Subject: Vehicle for marrying chassis modules to car bodies

Hello,

We equip and run final assembly lines for car plants. We need an automated guided vehicle with two lift tables in line. It carries the engine module in front and the rear axle module behind, drives in under a hanging body, keeps pace with it and raises both modules while fitters bolt them on. We want 60 a year.

Each lift carries 1,000 kg and raises it by at least 900 mm, in 20 s or less each way, for 500,000 cycles. The fitter must be able to shift each module by hand, 40 mm either way along the line and 35 mm across, with no more than 250 N. If a lift's drive fails, the table may fall 100 mm at most (EN 1570-1).

The module centres are 2,670 mm apart. The body's front locating holes are 1,060 mm apart, 455 mm behind the front centre. Its rear support points are 1,290 mm apart, 660 mm ahead of the rear centre.

The line runs at up to 12 m/min. Between stations we need 50 m/min, and 3 m/min straight sideways into parking bays. Floors slope by up to 1 degree. They carry magnetic guide tape, tags and 48 V charging plates 6 to 10 mm high. Stay within 5,700 mm long, 2,300 mm wide and 1,350 mm high when empty and lowered, and 6,000 kg laden.

People work all round it, so it must stop for them whichever way it moves. Fitters step on its sides and corners (EN ISO 14122-2, 1.5 kN on a foot). Dust and dropped screws are normal.

This is a mid-priced machine: uptime counts for more than the last saving, but nothing should be there for show. A plate and frame welding shop will build it. There is no money for dies or moulds, and a few fitters assemble each vehicle under one crane.

Regards,
Line Equipment Purchasing

**Design reasoning**

## What the lifts and wheels must carry

Module, fixture, float, table and the moving share of the lift come to about 14 kN on each lift, an estimate to be weighed. The vehicle itself is budgeted at 3,000 kg, but its parts add up to nearer 3,440 kg, so I size the drives for 5,440 kg laden.

To speed up at 0.3 m/s² on a slope of 1 degree, with 2% rolling resistance, that mass needs 5,440 × (0.30 + 0.17 + 0.20) = 3.6 kN. The harder case is the first few millimetres of lift, where a flat lifting mechanism has its worst leverage.

## Two stages of scissors

A single scissor that rises 900 mm from a closed height of 500 mm needs arms of about 1,690 mm at 56°. On centres of 2,670 mm, that leaves under 1 m between the lifts for battery and motor. Two stages with 900 mm arms fit a base 1,040 mm long and leave 1,630 mm. They rise 1,000 mm, from 16° to 56°.

The price is leverage: the pull is 2 × cot 16.1° = 6.9 times the load, or about 100 kN with 4% bush friction. A self-locking trapezoidal screw would hold the load by itself. At an efficiency near 0.3 it needs about 6 kW for the 20 s stroke, against 2 kW for a ball screw, and the difference heats and wears the nut. I take a 50 × 14 ball screw and accept that a separate device must catch a fall.

A 4.5 kW motor gives 14.3 N m × 21 × 0.95 = 285 N m, which pulls 115 kN. The carriage travels 367 mm in 11 s.

The lower arms are 20 mm S690QL plate. Beside the middle bore the rated load bends each with at most 50 kN × 125 mm = 6.3 kN m, or 95 MPa; the force along the arm adds about 33 MPa. S355 would bear that, but not a fall caught at full height: the crush sleeves described below then bend an arm with up to 93 kN × 375 mm = 35 kN m, or 530 MPa, and the force along it makes that about 590 MPa. S690QL yields at 690 MPa. The shop preheats it for welding. But 235 MPa is only the least at which the sleeves' S235 yields: at 275 MPa they would bring the arms to 690 MPa too. So a sleeve from each batch of tube must be crushed on test, and may not hold more than 270 MPa. Sleeves harden as they crush, though, and the blow may near 300 kN: at full height that would bring the arms to about 950 MPa. How far they crush there, and so how long they must be, has to be worked out. The foot, carriage and lower middle pivots have 70 mm journals, the others 40 mm. Lowered, the table rests on four posts, so screw and pivots are unloaded on the road.

## Catching a table whose drive has parted

Two racks of 6 mm pitch ride on the carriage, and two pawls lie in them except while lowering. Losing current to the solenoid drops the pawls. Four steel sleeves under the rack bolts crush at 4 × 198 mm² × 235 MPa = 186 kN. That is above the drive's peak of 172 kN, so normal work never crushes them.

The estimated fall is up to 75 mm with the lift standing and close to 100 mm while it is being lowered. The second figure needs the last 200 mm run at 40 mm/s.

## Moving sideways under a hanging body

A fixed pair of driven wheels can't move sideways. Four roller wheels could, but each would put up to 15 kN on one or two slim rollers, over guide tape. I use two steered drive units on a diagonal and four swivel casters. The units turn 95° each way to their stops.

Each 250 mm wheel needs 3.6 kN / 2 × 0.125 m = 225 N m. A 2 kW motor through 40:1 gives 6.4 × 40 × 0.94 = 240 N m and 59 m/min. Four springs, compressed by 25 mm at 80 N/mm, press each wheel down with 8 kN. With the unit's weight that makes 9 kN, so traction asks a friction of 0.2 on a flat floor, and 0.31 where the wheel hangs 10 mm down in a dip.

Turning the tread on the spot takes about 0.7 × 9 kN × 90 mm / 4 = 142 N m. The steering motor gives 1.27 × 40 × 100/18 × 0.9 = 254 N m through a slewing ring. The casters share about 35 kN and are rated at 15 kN each.

## A float that a hand can move but ordinary braking can't

Plain sliding plates at a friction of 0.1 would need 1.23 kN under 1,250 kg. Two crossed sets of ball rails roll instead, with ±50 mm along and ±40 mm across. The plate between them is 15 mm aluminium and weighs 14 kg. In steel it would weigh 42 kg, and the fitter would push 1,275 kg.

Something must hold them when the vehicle brakes at 0.3 m/s² on the slope: 1,250 kg × 0.47 m/s² = 590 N. Two self-locking rail clamps on each axis hold 1,600 N. An emergency stop is harsher: the spring brakes give 2 × 12 N m × 40 / 0.125 m = 7.7 kN, or 1.4 m/s², which asks 1.8 kN. A raised module may then slip by a few millimetres; clamps that hold it have yet to be found. The fitter opens the clamps with a button held on that fixture's own panel; they also open for the last 110 mm of the way down.

On the way down a pointed rod enters a cone under the fixture. The farthest corner of the float is 64 mm out and the rod's flat tip adds 5 mm, so a mouth of 75 mm radius finds it.

## The frame and how the shop makes it

Two 80 × 160 × 6 hollow sections run the length of the vehicle, 670 mm apart. With 20 kN at each lift and the casters 4,050 mm apart, each sees about 7.4 kN m and 70 MPa, cable ports included. S235 is enough.

At 60 a year no die or mould pays. Plates are laser-cut, and beams and bars are sawn. They are welded, and only then are the seats cut that must line up: screw bearing, roller tracks, pivots, rails and slewing rings. Weld distortion therefore drops out. Hoods and cabinet are 2 mm folded sheet. Pads that touch the car's parts are milled acetal. Shafts are turned 42CrMo4.

Motors, reducers, ball screws, rails, casters, bellows, scanners and safety edges are bought.

## Power, people and cables

A 48 V, 100 Ah nickel-cadmium battery gives 400 A; all six motors at their ratings take about 330 A. A shoe comes down 26 mm from 30 mm above the floor, so its sprung brushes press on a plate of 6 to 10 mm.

Laser scanners watch both ends. Pressure-sensitive edges run along both flanks, where sideways travel is held to 4 m/min so that a touch stops it within the edge's own give.

Cables run in two ducts between the long beams and cross them through lined ports. They lie in a loose coil above each steering unit and climb the scissors along the arms.

## Assembly and service

The frame is welded and painted. Casters follow, then the drive units, built on a bench and raised on to their guide shafts. Electrical units go into the bays. Each lift is built complete on a bench and bolted down with eight M12 screws. Hoods, cabinet, treads, posts and scanners come next, then floats and fixtures. The cables are laid in ducts and bays before lifts and treads cover them.

A cover at the rear of each lift base opens the way to the screw and the crush sleeves. At the front lift the battery cabinet stands only 58 mm behind that cover, so battery and cabinet must be lifted off first. That costs uptime after a caught fall, so a way past the cabinet has to be worked out. The side treads come off with their battens and leave the bays clear.

## Check against the brief

- **Load, rise and time:** met. 1,000 kg on each lift, 1,000 mm against 900, and about 13 s up and 15 s down with the slow stretches, against 20.
- **500,000 cycles:** met for the screw, (210/50)³ million turns at 52 a cycle = 1.4 million, and for its thrust bearing, about 0.8 million. Missed for the bushes: the 40 mm pivots see 25 kN on 40 × 18 mm, or 35 MPa, as the load leaves the posts, and the lower middle ones 28 MPa, where a million swings allow 22. Bearing lengths of 30 and 50 mm would bring both to about 21 MPa, but longer bosses alone won't do: across 30 mm a 40 mm shaft slopes by up to 0.17 mm, against a play of 0.06 mm. Thicker shafts, with bushes, bosses and arm ends to suit, have to be worked out. Not shown for the lower arms: fatigue at their boss welds needs a sum.
- **Hand float:** travel met; the 250 N to be tested on a level floor. On 1 degree, with 0.3% rolling friction, I count it as missed: 1,250 kg × (0.17 + 0.03) m/s² = 250 N leaves nothing in hand. Taking 25 kg off the fixture gives 1,225 kg × 0.20 m/s² = 245 N, which leaves next to nothing for seal drag and a start. How much more must go, and from which parts, has to be worked out.
- **100 mm fall:** to be tested. The sum has almost no margin, and the drop test must also show what the blow does to the arms at full height. At the leverage 100 mm up, teeth of 4 mm pitch, if their flanks bear it, take 2 mm × 5.7 = 11 mm off the fall. How deep those flanks must be, and how the pawls lie in them at the top switch, has to be worked out first.
- **Speeds and slope:** met. 59 m/min against 50, 4 m/min sideways against 3, and the line's 12 m/min with tables up. A steady climb takes 5,440 × 0.37 / 2 × 0.125 m = 126 N m of each wheel's 240 N m. **Keeping pace with the body:** to be tested with the rear fixture's tracking sensor.
- **Size:** met. 5,080 × 2,040 × 1,185 mm, within 5,700 × 2,300 × 1,350 mm.
- **Laden mass:** about 5,440 kg, inside 6,000; to be weighed.
- **Module centres, body points, tape, tags and charging plates:** met. Lifts 2,670 mm apart; front pins 1,060 mm apart, 455 mm behind; rear rods 1,290 mm apart, 660 mm ahead. Tape sensors and tag reader hang 30 mm up, and the brushes reach down to 4 mm.
- **Stopping for people:** to be tested. No scanner sees the flanks; they rely on touch and low speed. The spring brakes ask a friction of 7.7 / 18 = 0.43, so stops on a dusty floor must set the scanners' fields.
- **Stepping on it:** missed between the corners and the side bays. There a well lies open down to the floor sheet, about 240 mm long at the front and 60 mm at the rear, and at the left front a foot in it treads on cables. Chequer plate on ledges of its own has to be drawn over all four wells. The rest is to be tested. Treads with about 130 mm between battens cover all four corners, both rear side bays and the right front bay. The front ones are cut out round the signal lamps. Over the left front bay battens would meet the safety relay, so 6 mm chequer plate spans it without any: 1.5 kN on a foot bends it by about 1.2 mm. The treads' stiffness is to be tested.
- **Dust and dropped screws:** missed at the same four wells. Screws drop among the cables there, and the cable windows in the wells' walls let dust through to the terminals and drive units. Bellows and sheet covers guard the lifts and floats. Treads and chequer plate close the bays and corners from above; left open, the left front bay would expose its terminals, and the corner beside it a drive unit.
- **60 a year without dies:** met for the dies; the fitters' hours have to be worked out. **Price:** not costed, which must be done before release, and the number of different pieces is high.

The fixtures suit one car. Another car needs new levers and brackets.

The model that follows doesn't have the finer teeth, the thicker shafts with their bushes, the lighter fixture, the covers over the four wells, the stronger rail clamps or the way past the cabinet yet. These six hold up its release, as do the sums and tests left open above.

design.py (build123d, millimetres) builds the pieces and their assembly, and ends with product, the parts list, where each made piece names the folder of its shop programs. Part 1 of 6:

FILE: design.py
"""Two-lift chassis marriage AGV. x across, y from the front face to the rear, z up."""
import math
from contextlib import contextmanager
from functools import cache

from build123d import *


# ---------------------------------------------------------------- frame
HALF_WIDTH, LENGTH = 950, 4650
CLEARANCE, DECK, BOX_TOP = 30, 190, 420
BEAM = (80, 160, 6)  # EN 10219 hollow section: width, height, wall
BEAM_Z = CLEARANCE + BEAM[1] / 2
SPINE_X = 335
SPINE_IN, SPINE_OUT = SPINE_X - BEAM[0] / 2, SPINE_X + BEAM[0] / 2
BEAM_FLAT = CLEARANCE + 2 * BEAM[2]  # where a beam's corner radius ends
PORT_D, PORT_BORE, PORT_Z = 55, 50, 122  # cable ports through the spine
PORTS_Y = dict(nose=130, edge=1320, link=1560, relay=1770, stops=1900, lift=2240, battery=2420, rear=2600, node=3080, panel=3300, tail=4520)
BOX_LENGTH, SIDE_T, WALL_T, BULKHEAD_T = 1200, 10, 6, 8
BOX_IN, BOX_OUT = SPINE_OUT + WALL_T, HALF_WIDTH - SIDE_T
BOX_FRONT_Y, BOX_BAY_END, WALL_FOOT = 12, 550, 150
LAMP_NOTCH = (862, 90, 350)  # from x, to y, up to z
WINDOW, WINDOW_AT = (460, 224, 95), (910, 224)
RING_PLATE_T, RING_HOLE_D = 25, 470
RING_CLAMPS = ((-90, -280), (90, 280))  # tooling holes
RING_UNDER = BOX_TOP - RING_PLATE_T
GROMMET_AT, GROMMET_D = (405, 375), 20
CROSS_RIBS_Y, CROSS_RIB_T = (1150, 2325, 3500), 8
DUCT, DUCT_X, DUCT_Z, DUCT_END = (120, 20, 2), 75, 80, 170
BRACKETS_Y, BRACKET, BRACKET_PITCH, BRACKET_TAB = (200, 1700, 2000, 2950, 4450), (60, 6), 200, 70  # floor sensors and charging gear
PAD, PADS_Y, PAD_BOLT_X = (710, 50, 20), (-470, -125, 125, 470), 218
DECK_T, DECK_HALF, DECK_Y, REAR_DECK_Y = 6, 360, (1470, 2696), (4120, 4560)
DECK_PORTS, DECK_PORT, DECK_VENT = ((-90, 2420), (90, 2420)), (130, 70), (420, 520)
SILL_T, SILL_LOW, RIBS_Y, RIM_T, RIM_WIDTH = 5, 95, (1443, 2145, 3387), 6, 50
BAY_OUT, BAY_START, BAY_END = HALF_WIDTH - SILL_T, RIBS_Y[0] - WALL_T / 2, RIBS_Y[2] + WALL_T / 2
FLOOR_T, REAR_DECK_T = 3, 3
FLOOR = BEAM_FLAT + FLOOR_T
CABLE_WINDOW = (400, 720, 70, 168)  # x0, x1, z0, z1 in ribs and bulkheads
VENT, VENT_PITCH, VENT_TOP = (80, 5), (90, 13), 168
FRONT_VENTS, REAR_VENTS = ((1545, 3), (1895, 4)), ((2480, 3), (2845, 5))  # first column's y, columns
BUMPER_RAIL, EDGE, EDGE_RAIL, EDGE_NECK = (30, 50, 5), (40, 46), (10, 30, 2), 14
BUMPER_Z = CLEARANCE + BUMPER_RAIL[1] / 2
EDGE_SCREWS_Y = tuple(LENGTH / 2 + (k - 5.5) * 410 for k in range(12))
EDGE_SLOT = 12  # the C-rail's slots leave each M5 screw 3.5 either way along the bumper rail
SIDE_CLAMPS, SILL_CLAMPS = ([(y, BUMPER_Z) for y in row] for row in ((100, 600, 1100), (1425, 2025, 2625, 3225)))  # tooling holes behind the bumper rail
CATCH_BOLTS_Y, LEAD_HOLE = (345, 410), 10
BATTEN, BATTENS_Y, BOX_SCREWS_Y = (30, 10), (3480, 3635, 3790, 3945, 4100, 4600), (3480, 4100, 4600)
BOX_BATTENS_Y, STEP_BATTEN = (4220, 4340, 4460, 4570), (10, 30)  # on edge
SHORT_BATTENS_Y, STEP_BATTENS_Y = ([a + (b - a) * k / bays for k in range(1, bays)] for a, b, bays in zip(RIBS_Y, RIBS_Y[1:], (5, 9)))
BAY_COVER_T = 6  # stiff enough without battens, which would meet the safety relay and its wires
TREAD_SCREWS_X = (410, 918)

# ---------------------------------------------------------------- covers, posts and lights
SHEET, TREAD_T = 2, 3
STUD, STUD_PITCH = (40, 8, 1.5), 94
TREAD_OUT = HALF_WIDTH + 2 * TREAD_T
TREAD_WIDTH = TREAD_OUT - SPINE_OUT - TREAD_T
BOX_TREAD_Y, BOX_TREAD_DROP = (LENGTH - BOX_LENGTH - TREAD_T, 4636), (318, 210)
STEP_TREAD_DROP, STEP_FLANGE_Y = 82, 2390
STEP_SCREWS_Y, SHORT_SCREWS_Y = (2200, 2770, 3340), (1490, 2090)
BOX_TREAD_LENGTH = BOX_TREAD_Y[1] - BOX_TREAD_Y[0]
BOX_TREAD_HOLES = [(x - TREAD_OUT, y - BOX_TREAD_Y[0]) for x in TREAD_SCREWS_X for y in BOX_SCREWS_Y]
STEP_TREAD = (RIBS_Y[1], BAY_END, STEP_FLANGE_Y, STEP_SCREWS_Y, REAR_VENTS)  # from y, to y, flange from y, screws, vents
SHORT_TREAD = (BAY_START, RIBS_Y[1] - 3, BAY_START, SHORT_SCREWS_Y, ((FRONT_VENTS[0][0], 3), (FRONT_VENTS[1][0], 3)))
FRONT_HOOD = (312, 378, 207, 440, 30, 398)  # half width, shoulder height, half top, height, from y, to y
REAR_HOOD = (315, 425, 240, 500, 2830, 3048)
STEP_HOOD = (290, 375, 225, 440, 2700, 2830)
HOOD_FOOT, HOOD_INSET = 350, 45
HOOD_SLOT, HOOD_SLOT_PITCH, HOOD_SLOTS, HOOD_SLOT_Z = (60, 8), (83, 17), (5, 8), 323
HATCH, HATCH_Y, HATCH_LAP = (390, 320), 175, 30  # on the front hood's top
HATCH_SCREWS = [(s * (HATCH[0] - HATCH_LAP) / 2, HATCH_Y + k * (HATCH[1] - HATCH_LAP) / 2) for s in (1, -1) for k in (1, -1)]
DOOR_INSET, DOOR_SCREWS = 25, tuple((x, z) for x in (-250, 250) for z in (50, 160))  # on the step hood's face
HOOD_BUTTON, HOOD_BUTTON_D, HOOD_BUTTONS = (60, 26, 5), 22, ((110, 165), (110, 105))  # reset and start, as (y, z) on the rear hood's side
DISPLAY, DISPLAY_BACK = (150, 70, 8), (100, 24, 8)
DISPLAY_SCREWS = [(s * (DISPLAY[0] / 2 - 8), 0) for s in (1, -1)]
CABINET_HALF, CABINET_Y, CABINET_TOP, LID_DROP = 340, (1500, 2480), 545, 25
CABINET_MID, CABINET_LENGTH = sum(CABINET_Y) / 2, CABINET_Y[1] - CABINET_Y[0]
CABINET_FOOT, CABINET_SCREW_X, CABINET_SCREWS = DECK + DECK_T, 290, (-400, 0, 400)
WALL_HEIGHT = CABINET_TOP - 2 * SHEET - CABINET_FOOT
LOUVRE, LOUVRE_PITCH, LOUVRES, LOUVRE_AT = (46, 6), (56, 14), (3, 11), (185, 378)
PULL_D, PULL_Z, LID_SCREWS, LID_SCREW_Z = 80, 440, (-440, 440), 528
ISOLATOR_AT, ISOLATOR_D, ISOLATOR_PITCH, ISOLATOR_DEPTH, KNOB_HOLE = (200, 2410), 62, 84, 50, 76
ISOLATOR_Z, ISOLATOR_SHELF = CABINET_TOP - 10, (120, 3)
# A wall parts the battery from the switchgear. The lid is closed; charging gas leaves by 326 cm2 of slots high in the front wall (EN 62485-3 asks 310)
PARTITION_Y, PARTITION_PORT, GAS_VENT_Z, GAS_VENT_PITCH, GAS_VENTS = 2259, 24, 456, (70, 12), (7, 10)
KNOB_SEAL, PRECHARGE_AT = (92, 10, 2), (-20, 375)  # the precharge hangs on the partition, at (x, z)
GAUGE_AT, GAUGE_PITCH, GAUGE_PORT_Y, GAUGE_END, GAUGE_SLIDER = (190, 1980), 580, 2335, 260, (-20, 110)
ISOLATOR_SCREWS = [(ISOLATOR_AT[0] + s * ISOLATOR_PITCH / 2, ISOLATOR_AT[1]) for s in (1, -1)]
GAUGE_SCREWS = [(GAUGE_AT[0], GAUGE_AT[1] + s * GAUGE_PITCH / 2) for s in (1, -1)]
POST, POST_X, POST_Z = (60, 40, 3), 650, (40, 655)
POST_FOOT, POST_BOLTS = (114, 140, 8), tuple((x, z) for x in (-44, 44) for z in (70, 150))
POST_Y, POST_PORT_Z, POST_CAP = -POST_FOOT[2] - POST[1] / 2, 300, (90, 5)
BUTTON_SCREWS = ((-30, 32), (30, -32))
ARM_X, ARM_FRONT, ARM_Z, ARM_NOSE = (490, 950), -64, (378, 445, 510), 885
ARM_SCREWS, ARM_SLOTS_X, ARM_END_SCREW = ((545, 398), (590, 398), (820, 398)), (585, 735, 875), (-43, 398)
ARM_LENS, ARM_LENS_Z, ARM_LENS_SCREW = (60, 50), 455, (20, 463)
LAMP_AT, LAMP_D, LAMP_TIER, LAMP_BASE = (902, 38), 64, 44, 25
LAMP_SCREWS_Z = (140, 164)
FRONT_PLATES = {"Rating plate": (235, 146), "Data plate": (330, 155), "Reflector": (330, 121)}  # on the front beam, as (x, z)
SCANNER_AT, SCANNER_Z, SCANNER_HALF = (-410, -100), 51, 75
SCANNER_BOLTS, SCANNER_SCREW_X = tuple((x, z) for x in (-55, 55) for z in (85, 160)), 45
SCANNER_BRACKET, SCANNER_T, GUARD_R, GUARD_Z = (90, 70, 205), 3, 115, 130

# ---------------------------------------------------------------- running gear
CASTER_AT, CASTER_HEIGHT, CASTER_D, CASTER_TRAIL, CASTER_CROWN = (665, 300), 255, 200, 75, 150
CASTER_BOLTS, CASTER_PLATE = tuple((x, y) for x in (-80, 80) for y in (-60, 60)), (240, 20)
HOIST_HOLE = (860, 240)  # M20 in each caster plate, for a hoist ring, a towing eye or a jacking screw
UNIT_AT = (665, 870)
WHEEL_D, WHEEL_WIDTH, RIM_D, BOND = 250, 90, 200, 0.05
AXLE = WHEEL_D / 2
CHEEK_T, CHEEK_R, HUB_FACE = 25, 85, 55  # the hub reducer's flange lies at HUB_FACE; its parts have z along the axle
CHEEK_CLAMPS, TRACK_CLAMPS, ARM_CLAMPS = ((-55, 110), (55, 110)), ((-25, 735), (480, 735)), ((-370, 0), (-80, 0), (80, 0), (370, 0))  # tooling holes
HUB_WEB, HUB_BOSS, HUB_PILOT, HUB_BOLT_R, REDUCER_BOLT_R, CHEEK_PILOT = 30, 3, 50, 45, 65, 95
TURNTABLE_Z, TURNTABLE_T, TURNTABLE_R = 275, 20, 120
MODULE, RING_TEETH, PINION_TEETH, BACKLASH, GEAR_WIDTH = 3, 100, 18, 0.15, 30
PINION_Y = MODULE * (RING_TEETH + PINION_TEETH) / 2
RING_Z, RING_HEIGHT, RING_STEP, RACE_D = TURNTABLE_Z + TURNTABLE_T, 45, 5, 230
REGISTER, REGISTER_PLAY, GEAR_RING_D = 2, 0.06, 286  # both rings sit in milled registers
INNER_BOLTS, OUTER_BOLTS = (96, 8), (130, 12)  # radius, count
STEER_RANGE, STEER_LUG, STEER_POST_D = 95, (125, 125, 40), 30  # the lugs' faces: x, y and length; the controller keeps 2.5 degrees off the stops
STEER_POST = Vector(STEER_LUG[0] + STEER_POST_D / 2, STEER_LUG[1]).rotate(Axis.Z, -STEER_RANGE)
STEER_POSTS = [(s * STEER_POST.X, STEER_POST.Y) for s in (1, -1)]
STEER_SHAFT, STEER_KEY, STEER_PILOT, STEER_BOLT = 20, (6, 12.8), 80, 35  # DIN 6885 key
EAR_HALF, PINION_GUARD_Y, PINION_GUARD_SCREWS = 52, 148, (156, 198)
STEER_END = TURNTABLE_T + RING_STEP + GEAR_WIDTH - 0.5  # top of the steering shaft over its flange
STEER_SOCKETS = ((-42, 0, -135), (-42, 0, -190))
SPRUNG_Z, SPRUNG, SUSPENSION = RING_Z + RING_STEP + RING_HEIGHT, (490, 560, 15), 10
GUIDES = tuple((x, y) for x in (-200, 200) for y in (-235, 235))
# Two bushes 140 apart on each shaft: at a friction of 0.17 they drag 0.9 kN at the rated pull and 2.1 kN at its peak, against 8.1 kN of the springs.
GUIDE_PLAY, GUIDE_COLLAR, GUIDE_BUSH_LENGTH, GUIDE_BUSHES_Z = 0.1, 38, 30, (2, 142)
GUIDE_D, GUIDE_BUSH_D, POT_D, POT_NECK, POT_Z, POT_FLOOR = 30, 34, 72, 48, 90, 175
# An M16 10.9 draws each shaft's flange into a milled register with 85 kN. The joint opens at 750 N m; the rated pull gives it 190, and the peak 474, or 90 MPa in the collar.
GUIDE_FLANGE, GUIDE_FILLETS, GUIDE_CAP, GUIDE_SCREW = (70, 12), (2, 3), (50, 9), (16, 60, 33.6)  # the screw's thread, length and head
GUIDE_FLANGE_PLAY = 0.3  # the screws are tightened with the drive unit on the shafts, whose bushes line them up
SPRING_D, SPRING_WIRE, SPRING_COILS, SPRING_FREE, SPRING_SEAT = 58, 9, 7, 142, (55, 5, 3)  # the seat is a DIN 988 support ring
SPRUNG_CLAMPS, TURNTABLE_CLAMPS = tuple((x, y) for x in (-215, 215) for y in (-140, 140)), ((-95, 115), (95, 115))  # tooling holes
SPRING_TOP = RING_UNDER + REGISTER - GUIDE_FLANGE[1] - SPRING_SEAT[2]
SPRING_FITTED = SPRING_TOP - POT_Z - POT_FLOOR
TRACTION_MOTOR = dict(flange=110, body=108, length=178, pilot=CHEEK_PILOT, bolt=46, shaft=19)
TRACTION_RATIO = 40

# ---------------------------------------------------------------- lifts (y from a lift's middle)
LIFTS_Y, STROKE = (920, 3590), 1000
BASE_Z, BASE_T, BASE_HALF, BASE_END, BASE_WALL = DECK + PAD[2], 15, 298, 520, 6
BASE_TOP, BASE_IN = BASE_Z + BASE_T, BASE_HALF - BASE_WALL
SKIRT_HALF, SKIRT_END, SKIRT_Z, SKIRT_T = 360, 540, (450, 565), 3
SKIRT_SCREW_Z, SKIRT_SCREW_INSET = 465, 45
TABLE_HALF, TABLE_END, TABLE_TOP, TABLE_T = 345, 525, 850, 15
TABLE_UNDER = TABLE_TOP - TABLE_T
BAND, BAND_SCREW, CLOTH = (24, 3), 7.5, 2
BAND_SCREWS_X, BAND_SCREWS_Y = (-230, 230), (-420, 0, 420)
FOLDS, FOLD_OUT, FOLD_IN = 20, 25, -20  # raised, a fold opens to 1.4 times its depth
# the mechanism under the bellows
ARM_LENGTH, ARM_T, ARM_END_R, ARM_WAIST, STAGE = 900, 20, 40, 60, 250
INNER_X, OUTER_X = 214, 238
INNER_FACE, OUTER_FACE = INNER_X - ARM_T / 2, OUTER_X - ARM_T / 2
PIN_D, JOURNAL_D, STUB_D, BUSH_D = 40, 39.94, 35, 44
BUSH_LENGTH, BUSH_FLANGE, SHIM = 20, (53, 2), (50, 1.5)  # ISO 3547 flanged bush; DIN 988 shim, chosen to leave 0.5 of end play
# The lower centre pivot carries 1.5 times the screw's pull: 75 kN a side, 28 MPa on its bush. Its shaft slopes by 0.08 across the bush.
# The foot and the carriage carry the whole pull, on the same bush: 50 kN a side and 19 MPa, where a million swings allow 22.
CENTRE_D, CENTRE_PLAY, CENTRE_STUB, CENTRE_BUSH_D, CENTRE_BUSH_LENGTH, LOWER_WAIST = 70, 0.1, 60, 75, 40, 75
CENTRE_FLANGE, CENTRE_SHIM, CENTRE_BOSS, CENTRE_CAP_D, LOWER_END_R = (85, 2.5), (90, 1), (95, 20), 75, 50
TUBE_D, TUBE_WALL, TUBE_AT = 60, 5, 170
ROLLER = (STUB_D, 80, 29)  # NUTR 3580
TRACK, TRACK_Y = (30, 12), (10, 470)
PIVOT_Y, PIVOT_Z = -440, BASE_TOP + TRACK[1] + ROLLER[1] / 2
TOP_Z = PIVOT_Z + 2 * STAGE
SPAN = math.sqrt(ARM_LENGTH**2 - STAGE**2)
SLOPE = math.degrees(math.asin(STAGE / ARM_LENGTH))
ROLLER_Y, CROSS_Y = PIVOT_Y + SPAN, PIVOT_Y + SPAN / 2
FOOT, ROLL, CROSS_1 = (PIVOT_Y, PIVOT_Z), (ROLLER_Y, PIVOT_Z), (CROSS_Y, PIVOT_Z + STAGE / 2)  # the pivots, as (y, z)
KNEE_FRONT, KNEE_REAR = (PIVOT_Y, PIVOT_Z + STAGE), (ROLLER_Y, PIVOT_Z + STAGE)
CROSS_2, HEAD, TOP_ROLL = (CROSS_Y, TOP_Z - STAGE / 2), (PIVOT_Y, TOP_Z), (ROLLER_Y, TOP_Z)
TRAVEL = SPAN - math.sqrt(ARM_LENGTH**2 - (STAGE + STROKE / 2) ** 2)
PIN_LENGTH, PIN_HEAD, PIN_SCREW = 72, (88, 8), 33
PIVOT_BLOCK, PIVOT_CHEEK, FOOT_HEAD, FOOT_SCREW, LOAD_SOCKET = (40, 120, 140), (20, 110, 120), (110, 8), 46, (16, 10)  # block and cheek hold a foot's pin at both ends
FOOT_PIN_END = OUTER_FACE - CENTRE_BOSS[1] - 1 - PIVOT_CHEEK[0]
CAP, SPACER = (50, 6), (50, 4.5)
OVERRUN, SLOT_SPARE = 12, 15  # the carriage meets its top stops before the table's rollers reach the ends of their slots
LANDING_POST, LANDING_AT = (15, 40), (300.5, 360)  # the lowered table rests on four posts, which unload screw and pivots
ROLLER_SLOT = (TRAVEL + ROLLER[1] + 2 * SLOT_SPARE, ROLLER[1] + 0.2)
TABLE_RIB, TABLE_RIB_X = (10, 980, 60), 303
HANGER_T, HANGER_X, HANGER_DEPTH, LUG_HALF, TABLE_TRACK_Y = 25, 264.5, 62, 56, (-50, 496)
LUG_SCREWS, TRACK_SCREWS_Y = (-38, 38), (-25, 480)
TABLE_SCREWS = tuple((s * HANGER_X, y) for s in (1, -1) for y in (*(PIVOT_Y + y for y in LUG_SCREWS), *TRACK_SCREWS_Y))
CARRIAGE_HALF, CARRIAGE_Y, CARRIAGE_Z = INNER_FACE - CENTRE_BOSS[1] - 0.5, (-71, 49), (-50, 60)
TRUNNION, TRUNNION_COLLAR, TRUNNION_SCREW = (60, 45), (78, 3), 160
ROLLER_X = OUTER_FACE + TRUNNION_COLLAR[1]
SCREW_D, LEAD, NUT_D, NUT_LENGTH, NUT_FLANGE, NUT_BOLTS = 50, 14, 80, 119, (114, 28), (48.5, (-45, -15, 15, 45, 135, 165, 195, 225))
THRUST_Y, THRUST_T, THRUST_TOP, THRUST_BEARING, THRUST_SPIGOT, SPOT_FACE = -75, 40, 365, (45, 130, 46), (90, 36), (132, 1)
THRUST_FRONT = THRUST_Y - SPOT_FACE[1]
THRUST_BOLTS = (55, range(-45, 270, 45))  # all of the bearing's eight holes but the lowest
RIB_X, RIB_T, MOTOR_PLATE_Y, MOTOR_PLATE_T, MOTOR_PLATE_TOP = 90, 15, -270, 15, 345
LOCK_NUT, COUPLING, COUPLING_Y, DRIVE_D, DRIVE_KEY = (68, 22), (80, 90), -145, 38, (10, 22.3)
KEY_TOP = DRIVE_KEY[1] - 0.3
NUT_SEAT = THRUST_Y - THRUST_BEARING[2]  # the parts on the screw's axis have z along the lift's y
SCREW_END = COUPLING_Y - COUPLING[1] / 2 + 3
REDUCER_D, REDUCER_LENGTH, REDUCER_PILOT, LIFT_RATIO = 128, 170, 80, 21
REDUCER_BOLTS = tuple((x, y) for x in (-77, 77) for y in (-32, 32))
LIFT_MOTOR = dict(flange=130, body=124, length=330, pilot=110, bolt=51, shaft=22)
OPENING, COVER_SCREWS = (150, 360), ((-165, 345), (165, 345))
RACK_X, RACK_T, RACK_HALF, RACK_TIP, RACK_TEETH, RACK_BOLT = 121, 25, 30, -304, 75, 15
# Racks and pawls have milled teeth that meet over their whole width. A blow of 300 kN gives 345 MPa on seven flanks a side, and 800 if only three bear, against 1200 at yield.
RACK_PITCH, RACK_DEPTH, TOOTH_ROOT, TOOTH_LAND = 6, 2.5, 1, 1  # the depth of engagement; the root's radius
CRUSH_SLEEVE, CRUSH_BORE, CRUSH_FLOOR = (24, 3, 80), 26, 20
RACK_END, RACK_CLAMPS = ROLLER_Y + CARRIAGE_Y[0], ((-280, 0), (280, 0))  # tooling holes
RACK_BOLTS = [(s * RACK_X, z) for s in (1, -1) for z in (-RACK_BOLT, RACK_BOLT)]
PAWL_AT, PAWL_SHAFT_D, PAWL_PLAY, PAWL_HUB, PAWL_REACH, PAWL_TEETH, PAWL_NOSE = (-176, 350), 40, 0.06, 34, 108, 7, (27, 8)
PAWL_SEAT = PIVOT_Z + RACK_HALF - PAWL_AT[1]
PAWL_LIFT, PAWL_DROP = 3.5, 2.6  # degrees from its seat; and what it drops by before the rack draws it home
PAWL_SHAFT_END, PAWL_PIN_AT = 136, (-100, -28)
PAWL_PIN, PAWL_PIN_HEAD, PAWL_PIN_THREAD = (8, 50), (13, 5.5, 4), (6, 11)  # ISO 7379 shoulder screw, by which the solenoid lifts the pawls
MOTOR_KEY, COUPLING_SCREWS = (6, 2.5), (-18, -72)  # DIN 6885: width, and height over the shaft
SOLENOID_X, SOLENOID, SOLENOID_FOOT, SOLENOID_SCREW, SOLENOID_PILOT, SOLENOID_STROKE = 170, (60, 70), (20, 100, 6), 42, (20, 5), 10
ARMATURE, ARMATURE_ROD, ARMATURE_EYE, EYE_SLOT = (28, 34), 10, (24, 18), (14, 8.2)  # the slot takes up the pin's arc, and what the solenoid stands out of line
EYE_UP, EYE_DOWN = (Vector(PAWL_AT) + Vector(PAWL_PIN_AT).rotate(Axis.Z, drop - PAWL_LIFT) for drop in (0, PAWL_DROP))  # as (y, z)
EYE_Y, EYE_Z, EYE_DROP = EYE_UP.X, EYE_UP.Y, EYE_UP.Y - EYE_DOWN.Y
SOLENOID_AT, SOLENOID_SCREWS = (SOLENOID_X, round(EYE_Y, 1)), [(0, s * SOLENOID_SCREW) for s in (1, -1)]
END_STOP, END_STOP_X, TOP_STOP_LENGTH, BOTTOM_STOP_LENGTH = (40, 80), 163, 90, 32  # the landed carriage stands 8 off its bottom stops
TOP_STOP_Y, BOTTOM_STOP_Y = ROLLER_Y + CARRIAGE_Y[0] - TRAVEL - OVERRUN, BASE_END - BASE_WALL - BOTTOM_STOP_LENGTH
# The limit switches stand on the stops, in slots, and look sideways over a gap of 3 at dogs on the carriage: screws that are set by up to 6 each way and locked.
# The top one trips 5 past the stroke and 7 before the stop. The bottom one trips 10 above the posts; the table creeps on until the load pin is relieved.
DOG, DOG_AT, DOG_REACH, SWITCH_GAP = (12, 45), (-146, 40), (23, 26), 3
SWITCH, SWITCH_NOSE, SWITCH_SCREWS, SWITCH_SLOT, SWITCH_BACK = (26, 28, 24), (18, 3), ((-8, 18), (8, 18)), 10.5, 16
SWITCH_X, SWITCH_Z = DOG_AT[0] - DOG[0] / 2 - SWITCH_GAP, BASE_TOP + END_STOP[1]
SWITCHES_Y = (TOP_STOP_Y - SWITCH_BACK, BOTTOM_STOP_Y + SWITCH_BACK)
WIRE_AT, HEIGHT_GAUGE, HEIGHT_GAUGE_SCREWS, WIRE_EYE = (-172, -332), (40, 75, 80), ((-27, 30), (27, 30)), (10, 22)
ROD_AT, ROD_D, ROD_TIP = (-165, -370), 40, 990
TABLE_PORT, BASE_PORT, LIFT_PORT_D = (0, -375), (155, -390), 40
SWITCH_PORTS = ((WIRE_AT[0], -190), (-279, 400), (WIRE_AT[0], -230))  # top switch, bottom switch, height encoder

# ---------------------------------------------------------------- floats
RAIL, RAIL_SCREWS = (20, 17.5, 200), (-60, 0, 60)  # size 20 profile rail
SLIDER, SLIDER_UNDER, SLIDER_SCREWS = (44, 30, 77), 4.6, tuple((x, y) for x in (-16, 16) for y in (-18, 18))
LONG_RAILS = tuple((x, y) for x in (-230, 230) for y in (-240, 240))
CROSS_RAILS = tuple((x, y) for x in (-190, 190) for y in (-200, 200))
LONG_BRAKES, CROSS_BRAKES = ((-230, 0), (230, 0)), ((-180, 0), (180, 0))  # each rail clamp has a rail of its own
LONG_GUIDES, CROSS_GUIDES = LONG_RAILS + LONG_BRAKES, CROSS_RAILS + CROSS_BRAKES
BRAKE, BRAKE_DRIVE, BRAKE_SCREWS, BRAKE_SEAT = (70, 30, 80), (65, 28, 60), tuple((x, y) for x in (-27, 27) for y in (-30, 30)), (-39, 39, -47, 47)
SEAT_DEPTH, SEAT_R, RAIL_SEAT, SLIDER_SEAT = 1, 10, (-10, 16, -112, 112), (-24, 24, -50, 50)  # milled after welding; a rail lies against its seat's edge
TABLE_CLAMPS, FLOAT_CLAMPS, FIXTURE_CLAMPS = ([(s * x, k * y) for s in (1, -1) for k in (1, -1)] for x, y in ((205, 440), (280, 370), (350, 350)))  # tooling holes
FLOAT_ALONG, FLOAT_ACROSS, FLOAT_PLATE = 50, 40, (600, 880, 15)
FLOAT_Z = TABLE_TOP + SLIDER[1] - 2 * SEAT_DEPTH
FIXTURE_Z, FIXTURE_T = FLOAT_Z + FLOAT_PLATE[2] + SLIDER[1] - 2 * SEAT_DEPTH, 20
FIXTURE_TOP = FIXTURE_Z + FIXTURE_T
STOP, BUFFER_Z, BUFFERS_X, STOP_DOWEL, STOP_SLEEVE = (220, 58, 20), 33, (-35, 35), (20, 70), (36, 30)
CONE_MOUTH, CONE_DROP, CONE_SLOPE, CONE_HEIGHT, CONE_HOLE = 150, 25, 42, 57, 100  # the mouth finds the rod from any corner of the float
CONE_CAP, ROD_GUARD = (52, 48), (48.3, 2.6, 42)  # shut the rod in above the fixture and above the table
# Sheets over the windows of table and fixture keep what is dropped out of the floats and the drive
COVER_T, COVER_HOLE = 1.5, 34
TABLE_COVER, TABLE_COVER_SCREWS = (-205, 205, -310, 462), tuple((s * x, y) for s in (1, -1) for x, y in ((185, -301), (90, 0), (185, 453)))
FIXTURE_COVER, FIXTURE_COVER_SCREWS = (-243, 243, -440, 435), tuple((s * x, y) for s in (1, -1) for x, y in ((70, -420), (215, 130), (70, 415)))
BUFFER = (30, TABLE_END - STOP[2] - FLOAT_PLATE[1] / 2 - FLOAT_ALONG)
CORNER_BLOCK, CORNER_BLOCK_AT = (25, 115, 52), (328, -347)

# ---------------------------------------------------------------- fixtures (in the lift's coordinates)
FIXTURE_HALF, FIXTURE_END, FIXTURE_NOSE = 400, 520, -570
SQUARE, NOSE_BEAM, NOSE_LENGTH, NOSE_Z = (60, 60, 6), (40, 80, 6), 370, 960
RUNNER_X, RUNNER_Y, RUNNER_PADS_Y = 280, (-470, 430), (-390, 60, 300)
PEDESTAL, PEDESTAL_AT = (100, 100, 6), (295, -520)
REST_PAD, REST_SCREW, REST_EDGE, REST_SINK = (110, 60, 25), 35, 2, (13, 13)
NEST, NEST_SLOT, NEST_SCREW, NEST_EDGE, NEST_SINK = (140, 120, 45), (56, 22), 50, 4, (13, 18)
LIMITER_D, LIMITER_FLANGE = 9, (12, 2)  # steel sleeves that take the screws' load off the plastic
GUIDE_FOOT, GUIDE_FOOT_AT, GUIDE_FOOT_SCREWS = (125, 70, 12), (417.5, -535), (-40, 10)
HORN_Y, HORN_X, HORN_TOP, LEVER_PIVOT = -560, (440, 468), 1155, (454, 1130)
PLUNGER_AT, PLUNGER_Z, PLUNGER_D, PLUNGER_LENGTH, PLUNGER_TUBE = (454, -845), (945, 1115), 14, 294, (40, 12.5)
PLUNGER_FOOT, KNOB_R, KNOB_FLAT, KNOB_STUD = 833, 15, 13, 12  # DIN 319 ball knobs
UPRIGHT_SCREWS, UPRIGHT_FOOT = (-165, -110), 14
SIDE_ARM_Y, SIDE_ARM, SIDE_ARM_REACH, SIDE_ARM_Z, SIDE_ARM_SLOPE, ROOT_HEIGHT = -300, (50, 50, 4), 240, 1003, 20, 95
ROOT_PLATE, ROOT_SCREWS = (56, 80, 6), tuple((x, y) for x in (-12, 12) for y in (-26, 26))
SHELF_X, SHELF_Y, SHELF_Z, PLATE_T = (FIXTURE_HALF + SIDE_ARM_REACH, 820), (-365, -10), 915, 12
NESTS, FINGERS_X, FINGER_Y = ((725, -295), (725, -80)), (655, 735), -222
HANDLE_AT, HANDLE_BLOCK, HANDLE_D, HANDLE_WALL, HANDLE_END, GRIP_LENGTH, BOSS_AT = (555, 850), 40, 25, 2.5, 900, 165, (490, 862)
HANDLE_SCREWS, HANDLE_ROOT = (HANDLE_AT, (HANDLE_AT[0] + 45, HANDLE_AT[1])), HANDLE_AT[0] + 65
LATCH_Y, LATCH_PIVOT = -490, (470, 840)
FRONT_PIN, REAR_PIN, SECOND_LEG_Y = (530, 455), (645, -660), -510
SLEEVE, FRONT_SLEEVE_TOP, REAR_SLEEVE_TOP, SLEEVE_SCREW = (88, 175), 965, 860, 130
LEG, LEG_FOOT, SECOND_LEG, BODY_ROD = (60, 4), 330, (50, 3, 420), (40, 450)
CROSS_PIN, CROSS_PIN_AT, ROD_HOLE, ROD_HOLES = (12, 80), 60, 12.5, (160, 260, 360)  # each rod stands on a screwed cross pin, at one of three heights
OUTRIGGER_TOP, OUTRIGGER_PAD_X = 970, 400
STAY, STAY_Z, PANEL_TUBE, PANEL_Y = (12, 50), 750, (30, 2, 60), 310
PANEL_TUBE_X, PANEL_TUBE_TOP, PANEL, PANEL_X, PANEL_Z = 860, 975, (70, 55, 270), 770, 925
LONG_STAY = FRONT_PIN[1] - LEG[0] / 2 - PANEL_Y + 25
SHORT_STAY = SECOND_LEG_Y - REAR_PIN[1] - (SLEEVE[0] + SECOND_LEG[0]) / 2
PANEL_TUBE_RUN = (PANEL_TUBE_X - FRONT_PIN[0] - STAY[0] / 2, PANEL_TUBE_TOP - STAY_Z)
PANEL_SCREWS = ((0, -PANEL[2] / 2 - 8), (0, PANEL[2] / 2 + 8))
PANEL_BUTTONS_Z = (100, 50, 0, -50, -100)
REAR_PANEL_Y, REAR_PANEL_Z, REAR_PANEL_HALF = -140, 800, 40  # on the far side of the rear fixture
SWING_BLOCK, SWING_BLOCK_Z, SWING_BORE_X, SWING_BORE_DEPTH = (150, 60, 60), 1015, -20, 45
SIDE_RAIL, SIDE_RAIL_X, SIDE_RAIL_Y, CROSS_BEAMS_Y, SWING_ARM_Y = (60, 80, 6), 300, (-690, 520), (-490, 490), -270
REAR_STAY_END, REAR_STAY_Z = -SIDE_RAIL_X - SIDE_RAIL[0] / 2 - LONG_STAY, FIXTURE_TOP + SIDE_RAIL[1] / 2
RAIL_PADS_Y, CROSS_PADS_X, ARM_REACH, SWING_PAD_AT = (-490, -60, 420), (-150,), 240, (590, 1085)
SENSOR_TUBE_END, SENSOR_AT = 960, (860, 670)
SENSOR_SCREWS = ((0, -22), (0, 22))
SENSOR_Y = SECOND_LEG_Y + SECOND_LEG[0] / 2 + SHORT_STAY - 22
PIN_SPIGOT, SPIGOT_D, SPIGOT_LENGTH = 16, 16.04, 19  # H7 locator bores, and what is pressed into them
FRONT_PINS, FRONT_POSTS = ((-60, -470), (130, -470), (-140, 90), (140, 90), (0, 470)), ((-175, 262), (175, 262))
REAR_PINS, REAR_POSTS, MARKER_POST = ((-140, 90), (140, 90), (0, -400), (0, 400)), ((-365, 120), (365, 120)), (-230, -430)

# ---------------------------------------------------------------- controls
BATTERY, BATTERY_Y, BATTERY_BOLTS = (540, 640, 290), 1870, tuple((x, y) for x in (-200, 200) for y in (-334, 334))
BATTERY_POLES = ((-130, BATTERY[1] / 2 + 14, 240), (130, BATTERY[1] / 2 + 14, 240))
UNIT_X, PLUG_Z, PLUG_OUT, PLUG_PITCH, EAR, EAR_T = 785, 32, 12, 34, 8, 4
UNITS = {  # width, length, height, sockets
    "Lift driver": (200, 260, 90, 5), "Traction driver": (180, 220, 80, 5), "Steering driver": (120, 174, 60, 5), "Precharge": (70, 104, 60, 3),
    "Branch fuses": (110, 200, 70, 6), "Safety relay": (110, 140, 120, 27), "Converter": (160, 110, 60, 2),
    "Controller": (190, 240, 70, 7), "Radio": (110, 110, 45, 1), "Contactor": (70, 100, 95, 3), "Main fuses": (50, 200, 55, 6),
    "Tape sensor": (40, 184, 44, 1), "Tag reader": (100, 184, 44, 1), "Charging shoe": (120, 184, 44, 2), "Charge contactor": (80, 184, 44, 3),
}
RELAY_PLUGS = ("left edge", "right edge", "rear lift driver", "front height", "front pawls", "rear traction driver", "front top", "front load", "rear steering driver",
               "front scanner", "mirror 1", "mirror 2", "bus", "coil 1", "coil 2", "rear scanner", "reset", "start", "rear height", "precharge", "front lift driver",
               "rear pawls", "rear load", "front traction driver", "stops", "rear top", "front steering driver")
SHOE_HEAD, SHOE_BRUSH, SHOE_BRUSH_Y, SHOE_STROKE = (80, 150, 34), (60, 40, 6), 45, 26  # the sprung brushes meet a floor plate 6 to 10 high
DRIVERS_Y = {"Lift driver": 2320, "Traction driver": 2610, "Steering driver": 2848}
BAY_UNITS = {
    1: {**DRIVERS_Y, "Branch fuses": 1581, "Safety relay": 1785},
    -1: {**DRIVERS_Y, "Branch fuses": 1581, "Controller": 1836, "Converter": 2050, "Radio": 3260},
}
NODES_Y = {1: (3050, 3260), -1: (3050,)}
DECK_UNITS = (("Main fuses", -155, 2300), ("Contactor", 32, 2300), ("Contactor", 166, 2300))
TERMINALS_Y, TRUNKING_Y, TRUNKING, TRUNKING_X = 1900, (1985, 2085), (300, 40, 110), 740
TERMINAL_PITCH, TERMINAL_COUNT, TERMINAL_TOP = 12, 20, 56
BOARD, BOARD_CORNER, BOARD_HOLES, BOARD_T = (80, 120), 3, tuple((x, y) for x in (-34, 34) for y in (-54, 54)), 1.6
BOARD_PLUGS = dict(bus=-40, next=-20, inputs=7, outputs=37)  # along the board's -x edge
NODE_PLATE, NODE_SCREW, NODE_HEIGHT, STANDOFF = (90, 180, 2), 80, 40, 8
STATUS_LED = (25, -6)

# ---------------------------------------------------------------- standard parts
PITCH = {3: 0.5, 4: 0.7, 5: 0.8, 6: 1, 8: 1.25, 10: 1.5, 12: 1.75, 16: 2, 20: 2.5}
FREE_HOLE = {3: 3.4, 4: 4.5, 5: 5.5, 6: 6.6, 8: 9, 10: 11, 12: 13.5, 16: 17.5}
CAP_HEAD = {3: (5.5, 2.5), 4: (7, 3), 5: (8.5, 4), 6: (10, 5), 8: (13, 6), 10: (16, 8), 12: (18, 10), 16: (24, 14)}  # head, key
BUTTON_HEAD = {5: (9.5, 2.75, 3), 6: (10.5, 3.3, 4), 8: (14, 4.4, 5), 10: (17.5, 5.5, 6)}
NUT = {4: (7, 3.2), 8: (13, 6.8), 10: (16, 8.4), 12: (18, 6)}  # flats and height; the M12 is a thin one
HEX_HEAD = {5: (8, 3.5), 10: (16, 6.4), 12: (18, 7.5), 16: (24, 10)}
LEAD_IN, EDGE_BREAK = 0.5, 0.3  # the break is milled round the large plates that a hand meets
WASHER_T = 2.5
WELD_NUT = (9, 4.2)  # DIN 928 M5
RUBBER_GRIP = 0.03  # what rubber is stretched or squeezed by to hold
SINK = 2.24  # ISO 10642 head over its thread
DRILL_POINT = 0.3  # of the diameter, at 118 degrees

UP, DOWN, RIGHT, LEFT, BACK, FORE = (0, 0, 1), (0, 0, -1), (1, 0, 0), (-1, 0, 0), (0, 1, 0), (0, -1, 0)
SIDES = (1, -1)
CUT = Mode.SUBTRACT
ON_BASE = (Align.CENTER, Align.CENTER, Align.MIN)


# ================================================================ features
def mid(t):
    """The plane that a plate of thickness t is drawn on, so that it lies evenly about z = 0."""
    return Plane.XY.offset(-t / 2)


def aim(at, way):
    """A place at a point, with its z along a direction."""
    return Plane(at, x_dir=BACK if abs(way[0]) > 0.9 else RIGHT, z_dir=way).location


def polar(r, angles):
    angles = [(k + 0.5) * 360 / angles for k in range(angles)] if isinstance(angles, int) else angles
    return [(r * math.cos(math.radians(a)), r * math.sin(math.radians(a))) for a in angles]


def square(half):
    return [(x, y) for x in (-half, half) for y in (-half, half)]


def around(middles, offsets):
    return [(x + u, y + v) for x, y in middles for u, v in offsets]


def athwart(middles, offsets):
    return around(middles, [(v, u) for u, v in offsets])


def on(z, points):
    return [(x, y, z) for x, y in points]


def area(x0, x1, y0, y1, r=0, mode=Mode.ADD):
    with Locations(((x0 + x1) / 2, (y0 + y1) / 2)):
        if r:
            RectangleRounded(x1 - x0, y1 - y0, r, mode=mode)
        else:
            Rectangle(x1 - x0, y1 - y0, mode=mode)


def outline(*points, mode=Mode.ADD):
    turning = sum(a[0] * b[1] - a[1] * b[0] for a, b in zip(points, points[1:] + points[:1]))
    Polygon(*(points if turning > 0 else points[::-1]), align=None, mode=mode)


def circles(d, points, mode=CUT):
    with Locations(*points):
        Circle(d / 2, mode=mode)


def slots(size, points):
    with Locations(*points):
        SlotOverall(*size, mode=CUT)


def grid(middle, pitch, count):
    return [(middle[0] + (i - (count[0] - 1) / 2) * pitch[0], middle[1] + (j - (count[1] - 1) / 2) * pitch[1]) for i in range(count[0]) for j in range(count[1])]


def block(x0, x1, y0, y1, z0, z1, mode=Mode.ADD):
    with Locations(((x0 + x1) / 2, (y0 + y1) / 2, (z0 + z1) / 2)):
        Box(abs(x1 - x0), abs(y1 - y0), abs(z1 - z0), mode=mode)


def rods(d, length, points, way=UP, mode=Mode.ADD):
    with Locations(*[aim(p, way) for p in points]):
        Cylinder(d / 2, length, align=ON_BASE, mode=mode)


def disc(d, z0, z1, mode=Mode.ADD):
    rods(d, z1 - z0, [(0, 0, z0)], mode=mode)


def drill(d, depth, points, way=DOWN):
    rods(d, depth, points, way, CUT)


def turned(*profile, mode=Mode.ADD):
    """Revolves (r, z) points about z."""
    with BuildSketch(Plane.XZ) as section:
        outline(*profile)
    return revolve(section.sketch, Axis.Z, mode=mode)


def form_holes(profile, points, way):
    with BuildPart() as tool:
        turned(*profile)
    with Locations(*[aim(p, way) for p in points]):
        add(tool.part, mode=CUT)


def tap(d, depth, points, way=DOWN):
    """Blind tapped holes: the thread, three pitches of tap drill under it, and the drill's point."""
    core, end = round(d - PITCH[d] + 0.01, 1), depth + 3 * PITCH[d]
    form_holes([(0, 0), (d / 2, 0), (d / 2, depth), (core / 2, depth), (core / 2, end), (0, end + DRILL_POINT * core)], points, way)


def blind(d, depth, points, way=DOWN):
    form_holes([(0, 0), (d / 2, 0), (d / 2, depth), (0, depth + DRILL_POINT * d)], points, way)


def seats(d, points, t, top=None):
    """H7 bores through a plate, with a lead-in at both mouths."""
    r, c = d / 2, LEAD_IN
    form_holes([(0, 0), (r + c, 0), (r, c), (r, t - c), (r + c, t), (0, t)], on(t / 2 if top is None else top, points), DOWN)


def countersink(d, depth, points):
    r, head = FREE_HOLE[d] / 2, SINK * d / 2
    form_holes([(0, 0), (head, 0), (r, head - r), (r, depth), (0, depth)], points, DOWN)


def hollow_section(size, plane=Plane.XY):
    w, h, wall = size
    with BuildSketch(plane) as section:
        RectangleRounded(w, h, 2 * wall)
        RectangleRounded(w - 2 * wall, h - 2 * wall, wall, mode=CUT)
    return section.sketch


def beam(size, length):
    """A hollow section along y, evenly about the origin."""
    extrude(hollow_section(size, Plane.XZ.offset(-length / 2)), length)


def bent(points, t, plane, radius=1):
    """The section of a sheet folded along a mid-line; the inside radius is given in thicknesses."""
    points = [Vector(p) for p in points]
    ways = [(b - a).normalized() for a, b in zip(points, points[1:])]
    across = [Vector(-w.Y, w.X) for w in ways]
    mitres = [m * (t / 2) for m in (across[0], *((a + b) / (1 + a.dot(b)) for a, b in zip(across, across[1:])), across[-1])]
    with BuildSketch() as section:
        outline(*[(v.X, v.Y) for v in [p + m for p, m in zip(points, mitres)] + [p - m for p, m in zip(points, mitres)][::-1]])
        for k in range(1, len(ways)):
            inside = 1 if ways[k - 1].cross(ways[k]).Z > 0 else -1
            for side in SIDES:
                fillet(section.vertices().sort_by_distance(points[k] + mitres[k] * side)[0], t * (radius + (side != inside)))
    return plane * section.sketch


def flange(start, end, drop, t, wings=(0, 0)):
    """Folds a flange down along the outer top edge start to end (at z = 0); the sheet lies to the left of it. Wings close the corners."""
    along = (Vector(end) - Vector(start)).normalized()
    plane, length = Plane(Vector(end), x_dir=along.cross(Vector(UP)), z_dir=-along), (Vector(end) - Vector(start)).length
    extrude(bent([(-3 * t, -t / 2), (-t / 2, -t / 2), (-t / 2, -drop)], t, plane.offset(2 * t)), length - 4 * t, dir=-along)
    if any(wings):
        with Locations(plane.location):
            block(-t, 0, -drop, -3 * t, 2 * t - wings[1], length - 2 * t + wings[0])


def tray(half_x, half_y, drop, t):
    """A lid with four flanges folded down from z = 0."""
    block(2 * t - half_x, half_x - 2 * t, 2 * t - half_y, half_y - 2 * t, -t, 0)
    corners = [(half_x, -half_y), (half_x, half_y), (-half_x, half_y), (-half_x, -half_y)]
    for a, b in zip(corners, corners[1:] + corners[:1]):
        flange(a, b, drop, t, (t - 0.3, t - 0.3))


def gear(teeth):
    """Involute outline, 20 degrees, with a tooth on +x."""
    r = MODULE * teeth / 2
    base, tip, root = r * math.cos(math.radians(20)), r + MODULE, r - 1.25 * MODULE
    involute = lambda R: (lambda a: math.tan(a) - a)(math.acos(min(1, base / R)))
    half = lambda R: (math.pi * MODULE / 2 - BACKLASH) / (2 * r) + involute(r) - involute(R)
    at = lambda R, a: Vector(R * math.cos(a), R * math.sin(a))
    low, step, edges = max(base, root), 2 * math.pi / teeth, []
    radii = [low + (tip - low) * k / 4 for k in range(5)]
    for a in (k * step for k in range(teeth)):
        for side in (-1, 1):
            flank = [at(R, a + side * half(R)) for R in radii]
            edges.append(Edge.make_spline(flank) if low > root else Edge.make_three_point_arc(*flank[::2]))
            if low > root:
                edges.append(Edge.make_line(at(root, a + side * half(root)), flank[0]))
        edges.append(Edge.make_line(at(tip, a - half(tip)), at(tip, a + half(tip))))
        edges.append(Edge.make_line(at(root, a + half(root)), at(root, a + step - half(root))))
    return Face(Wire(edges))


# ================================================================ frame
def hood_screws_y(hood):
    return (max(hood[4] + HOOD_INSET, BEAM[0] + 50), hood[5] - HOOD_INSET)


def make_spine_beam():
    with BuildPart() as part:
        beam(BEAM, LENGTH - 2 * BEAM[0])
        drill(PORT_D, BEAM[0], [(BEAM[0] / 2, y - LENGTH / 2, PORT_Z - BEAM_Z) for y in PORTS_Y.values()], LEFT)
        drill(6, BEAM[2], [(0, y - LENGTH / 2, BEAM[1] / 2) for hood in (FRONT_HOOD, STEP_HOOD, REAR_HOOD) for y in hood_screws_y(hood)])
    return part.part


def end_beam(tapped):
    """Its +x face looks out of the vehicle."""
    with BuildPart() as part:
        beam(BEAM, 2 * BOX_OUT)
        posts = around([(s * POST_X, 0) for s in SIDES], POST_BOLTS)
        for d, points in [(6, posts + around([(SCANNER_AT[0], 0)], SCANNER_BOLTS)), *tapped]:
            drill(d, BEAM[2], [(BEAM[0] / 2, x, z - BEAM_Z) for x, z in points], LEFT)
    return part.part


def make_front_beam():
    return end_beam([(5, [(s * LAMP_AT[0], z) for s in SIDES for z in LAMP_SCREWS_Z])])


def make_rear_beam():
    return end_beam([])


def make_cross_rib():
    with BuildPart() as part:
        with BuildSketch(mid(CROSS_RIB_T)):
            area(-SPINE_IN, SPINE_IN, BEAM_FLAT, DECK - 2 * BEAM[2])
            for s in SIDES:
                area(s * DUCT_X - 69, s * DUCT_X + 69, DUCT_Z, DUCT_Z + 82, 6, CUT)
        extrude(amount=CROSS_RIB_T)
    return part.part

def make_cable_duct():
    w, h, t = DUCT
    with BuildPart() as part:
        with BuildSketch(Plane.YZ):
            area(-w / 2, w / 2, 0, h)
            area(t - w / 2, w / 2 - t, t, h, mode=CUT)
        extrude(amount=LENGTH / 2 - DUCT_END, both=True)
    return part.part


def make_sensor_bridge():
    """Stainless, so that it leaves the guide tape's field alone."""
    w, t = BRACKET
    x = SPINE_IN - t / 2
    with BuildPart() as part:
        extrude(bent([(-x, BRACKET_TAB), (-x, 0), (x, 0), (x, BRACKET_TAB)], t, Plane.XZ.offset(w / 2), 2), w, dir=BACK)
        drill(4, t, [(s * BRACKET_PITCH / 2, 0, t / 2) for s in SIDES])
    return part.part


def make_lift_pad():
    with BuildPart() as part:
        with BuildSketch():
            Rectangle(*PAD[:2])
            circles(FREE_HOLE[12], [(s * PAD_BOLT_X, 0) for s in SIDES])
        extrude(amount=PAD[2])
    return part.part


def unit_screws(name):
    return [(0, s * (UNITS[name][1] / 2 + EAR)) for s in SIDES]


def make_deck_plate():
    with BuildPart() as part:
        with BuildSketch():
            area(-DECK_HALF, DECK_HALF, *DECK_Y)
            slots(DECK_PORT, DECK_PORTS)
            with Locations((0, BATTERY_Y)):
                RectangleRounded(*DECK_VENT, 40, mode=CUT)
            circles(6, around([(0, BATTERY_Y)], BATTERY_BOLTS))
            circles(6, [(s * CABINET_SCREW_X, CABINET_MID + y) for s in SIDES for y in CABINET_SCREWS])
            circles(4, [(x + v, y) for name, x, y in DECK_UNITS for _, v in unit_screws(name)])
        extrude(amount=DECK_T)
    return part.part


def make_rear_deck():
    with BuildPart() as part:
        with BuildSketch():
            RectangleRounded(2 * DECK_HALF, REAR_DECK_Y[1] - REAR_DECK_Y[0], 5)
        extrude(amount=REAR_DECK_T)
    return part.part


def make_box_side():
    with BuildPart() as part:
        with BuildSketch(mid(SIDE_T)):
            area(0, BOX_LENGTH, CLEARANCE, BOX_TOP)
            area(-20, LAMP_NOTCH[1], DECK, LAMP_NOTCH[2], 6, CUT)
            area(0, BOX_FRONT_Y, DECK + 6, BOX_TOP, mode=CUT)
            with Locations(WINDOW_AT):
                RectangleRounded(*WINDOW, mode=CUT)
            circles(FREE_HOLE[6], SIDE_CLAMPS)
        extrude(amount=SIDE_T)
    return part.part


def box_front(ports):
    with BuildPart() as part:
        with BuildSketch(mid(WALL_T)):
            area(SPINE_OUT, BOX_OUT, DECK, BOX_TOP)
            area(LAMP_NOTCH[0], HALF_WIDTH, DECK - 20, LAMP_NOTCH[2], 6, CUT)
            circles(GROMMET_D, [(POST_X, POST_PORT_Z), *ports])
            circles(6, ARM_SCREWS)
        extrude(amount=WALL_T)
    return part.part


def make_box_front():
    return box_front([])


def make_scanner_box_front():
    return box_front([GROMMET_AT])


def make_box_wall():
    with BuildPart() as part:
        with BuildSketch(mid(WALL_T)):
            area(BOX_FRONT_Y + WALL_T, BOX_LENGTH - BULKHEAD_T, WALL_FOOT, BOX_TOP)
            area(0, BEAM[0], 0, DECK, mode=CUT)
        extrude(amount=WALL_T)
    return part.part


def make_bulkhead():
    with BuildPart() as part:
        with BuildSketch(mid(BULKHEAD_T)):
            area(SPINE_OUT, BOX_OUT, CLEARANCE, BOX_TOP)
            area(*CABLE_WINDOW, 20, CUT)
        extrude(amount=BULKHEAD_T)
    return part.part


def make_box_partition():
    with BuildPart() as part:
        with BuildSketch(mid(WALL_T)):
            area(BOX_IN, BOX_OUT, WALL_FOOT, BOX_TOP)
        extrude(amount=WALL_T)
    return part.part


def make_caster_plate():
    with BuildPart() as part:
        with BuildSketch(mid(CASTER_PLATE[1])):
            area(BOX_IN, BOX_OUT, CASTER_AT[1] - CASTER_PLATE[0] / 2, CASTER_AT[1] + CASTER_PLATE[0] / 2)
            circles(12, around([CASTER_AT], CASTER_BOLTS))
            circles(20, [HOIST_HOLE])
        extrude(amount=CASTER_PLATE[1])
    return part.part


def make_ring_plate():
    with BuildPart() as part:
        with BuildSketch(mid(RING_PLATE_T)):
            area(BOX_IN, BOX_OUT, BOX_BAY_END, BOX_LENGTH - BULKHEAD_T)
            circles(RING_HOLE_D, [UNIT_AT])
            circles(FREE_HOLE[GUIDE_SCREW[0]], around([UNIT_AT], GUIDES))
            circles(FREE_HOLE[8], around([UNIT_AT], RING_CLAMPS))
        extrude(amount=RING_PLATE_T)
        drill(GUIDE_FLANGE[0], REGISTER, on(-RING_PLATE_T / 2, around([UNIT_AT], GUIDES)), UP)
    return part.part


def make_box_top():
    with BuildPart() as part:
        with BuildSketch(mid(WALL_T)):
            area(BOX_IN, BOX_OUT, BOX_BAY_END, BOX_LENGTH - BULKHEAD_T)
        extrude(amount=WALL_T)
    return part.part


def make_batten():
    with BuildPart() as part:
        with BuildSketch(mid(BATTEN[1])):
            area(SPINE_OUT, HALF_WIDTH - 4, -BATTEN[0] / 2, BATTEN[0] / 2)
            circles(6, [(x, 0) for x in TREAD_SCREWS_X])
        extrude(amount=BATTEN[1])
    return part.part


def make_box_batten():
    with BuildPart() as part:
        Box(BOX_OUT - BOX_IN, BATTEN[1], BATTEN[0], align=(Align.CENTER, Align.CENTER, Align.MAX))
    return part.part


def make_step_batten():
    """Welded under a tread, so that it comes off with it and leaves the bay open."""
    with BuildPart() as part:
        Box(BAY_OUT - SPINE_OUT - 2 * RIM_WIDTH - 4, *STEP_BATTEN, align=(Align.CENTER, Align.CENTER, Align.MAX))
    return part.part


def vents(fields, rows):
    return [(y + i * VENT_PITCH[0], VENT_TOP - j * VENT_PITCH[1]) for y, columns in fields for i in range(columns) for j in range(rows)]


def make_sill():
    with BuildPart() as part:
        with BuildSketch(mid(SILL_T)):
            area(BOX_LENGTH, LENGTH - BOX_LENGTH, CLEARANCE, SILL_LOW)
            area(BAY_START, BAY_END, CLEARANCE, DECK)
            slots(VENT, vents(FRONT_VENTS, 6) + vents(REAR_VENTS, 4))
            circles(LEAD_HOLE, [(PORTS_Y["edge"], BUMPER_Z)])
            circles(FREE_HOLE[6], SILL_CLAMPS)
        extrude(amount=SILL_T)
    return part.part


def make_bay_rib():
    with BuildPart() as part:
        with BuildSketch(mid(WALL_T)):
            area(SPINE_OUT, BAY_OUT, FLOOR, DECK - RIM_T)
            area(*CABLE_WINDOW, 20, CUT)
        extrude(amount=WALL_T)
    return part.part


def make_bay_rim():
    with BuildPart() as part:
        with BuildSketch(mid(RIM_T)):
            area(SPINE_OUT, BAY_OUT, BAY_START, BAY_END)
            for a, b in zip(RIBS_Y, RIBS_Y[1:]):
                area(SPINE_OUT + RIM_WIDTH, BAY_OUT - RIM_WIDTH, a + 20, b - 20, 10, CUT)
            circles(6, [(x, y) for x in TREAD_SCREWS_X for y in STEP_SCREWS_Y + SHORT_SCREWS_Y])
        extrude(amount=RIM_T)
    return part.part


def bay_floor(side, more):
    with BuildPart() as part:
        with BuildSketch(mid(FLOOR_T)):
            area(SPINE_OUT, BAY_OUT, BOX_LENGTH, LENGTH - BOX_LENGTH)
            circles(4, [p for name, y in BAY_UNITS[side].items() for p in around([(UNIT_X, y)], unit_screws(name))])
            circles(4, [(UNIT_X, y + s * NODE_SCREW) for y in NODES_Y[side] for s in SIDES] + more)
        extrude(amount=FLOOR_T)
    return part.part


def make_left_bay_floor():
    return bay_floor(1, [(TRUNKING_X + s * (TRUNKING[0] / 2 - 15), y) for y in (TERMINALS_Y, *TRUNKING_Y) for s in SIDES])


def make_right_bay_floor():
    return bay_floor(-1, [])


def make_bumper_rail():
    """Tapped for the edge on +x; for the tread cover's catch bolts on top and, for the other side, underneath."""
    w, h, t = BUMPER_RAIL
    with BuildPart() as part:
        beam(BUMPER_RAIL, LENGTH)
        drill(5, t, [(w / 2, y - LENGTH / 2, 0) for y in EDGE_SCREWS_Y], LEFT)
        drill(5, h, [(0, y - LENGTH / 2, h / 2) for y in CATCH_BOLTS_Y])
        drill(LEAD_HOLE, w, [(w / 2, PORTS_Y["edge"] - LENGTH / 2, 0)], LEFT)
    return part.part
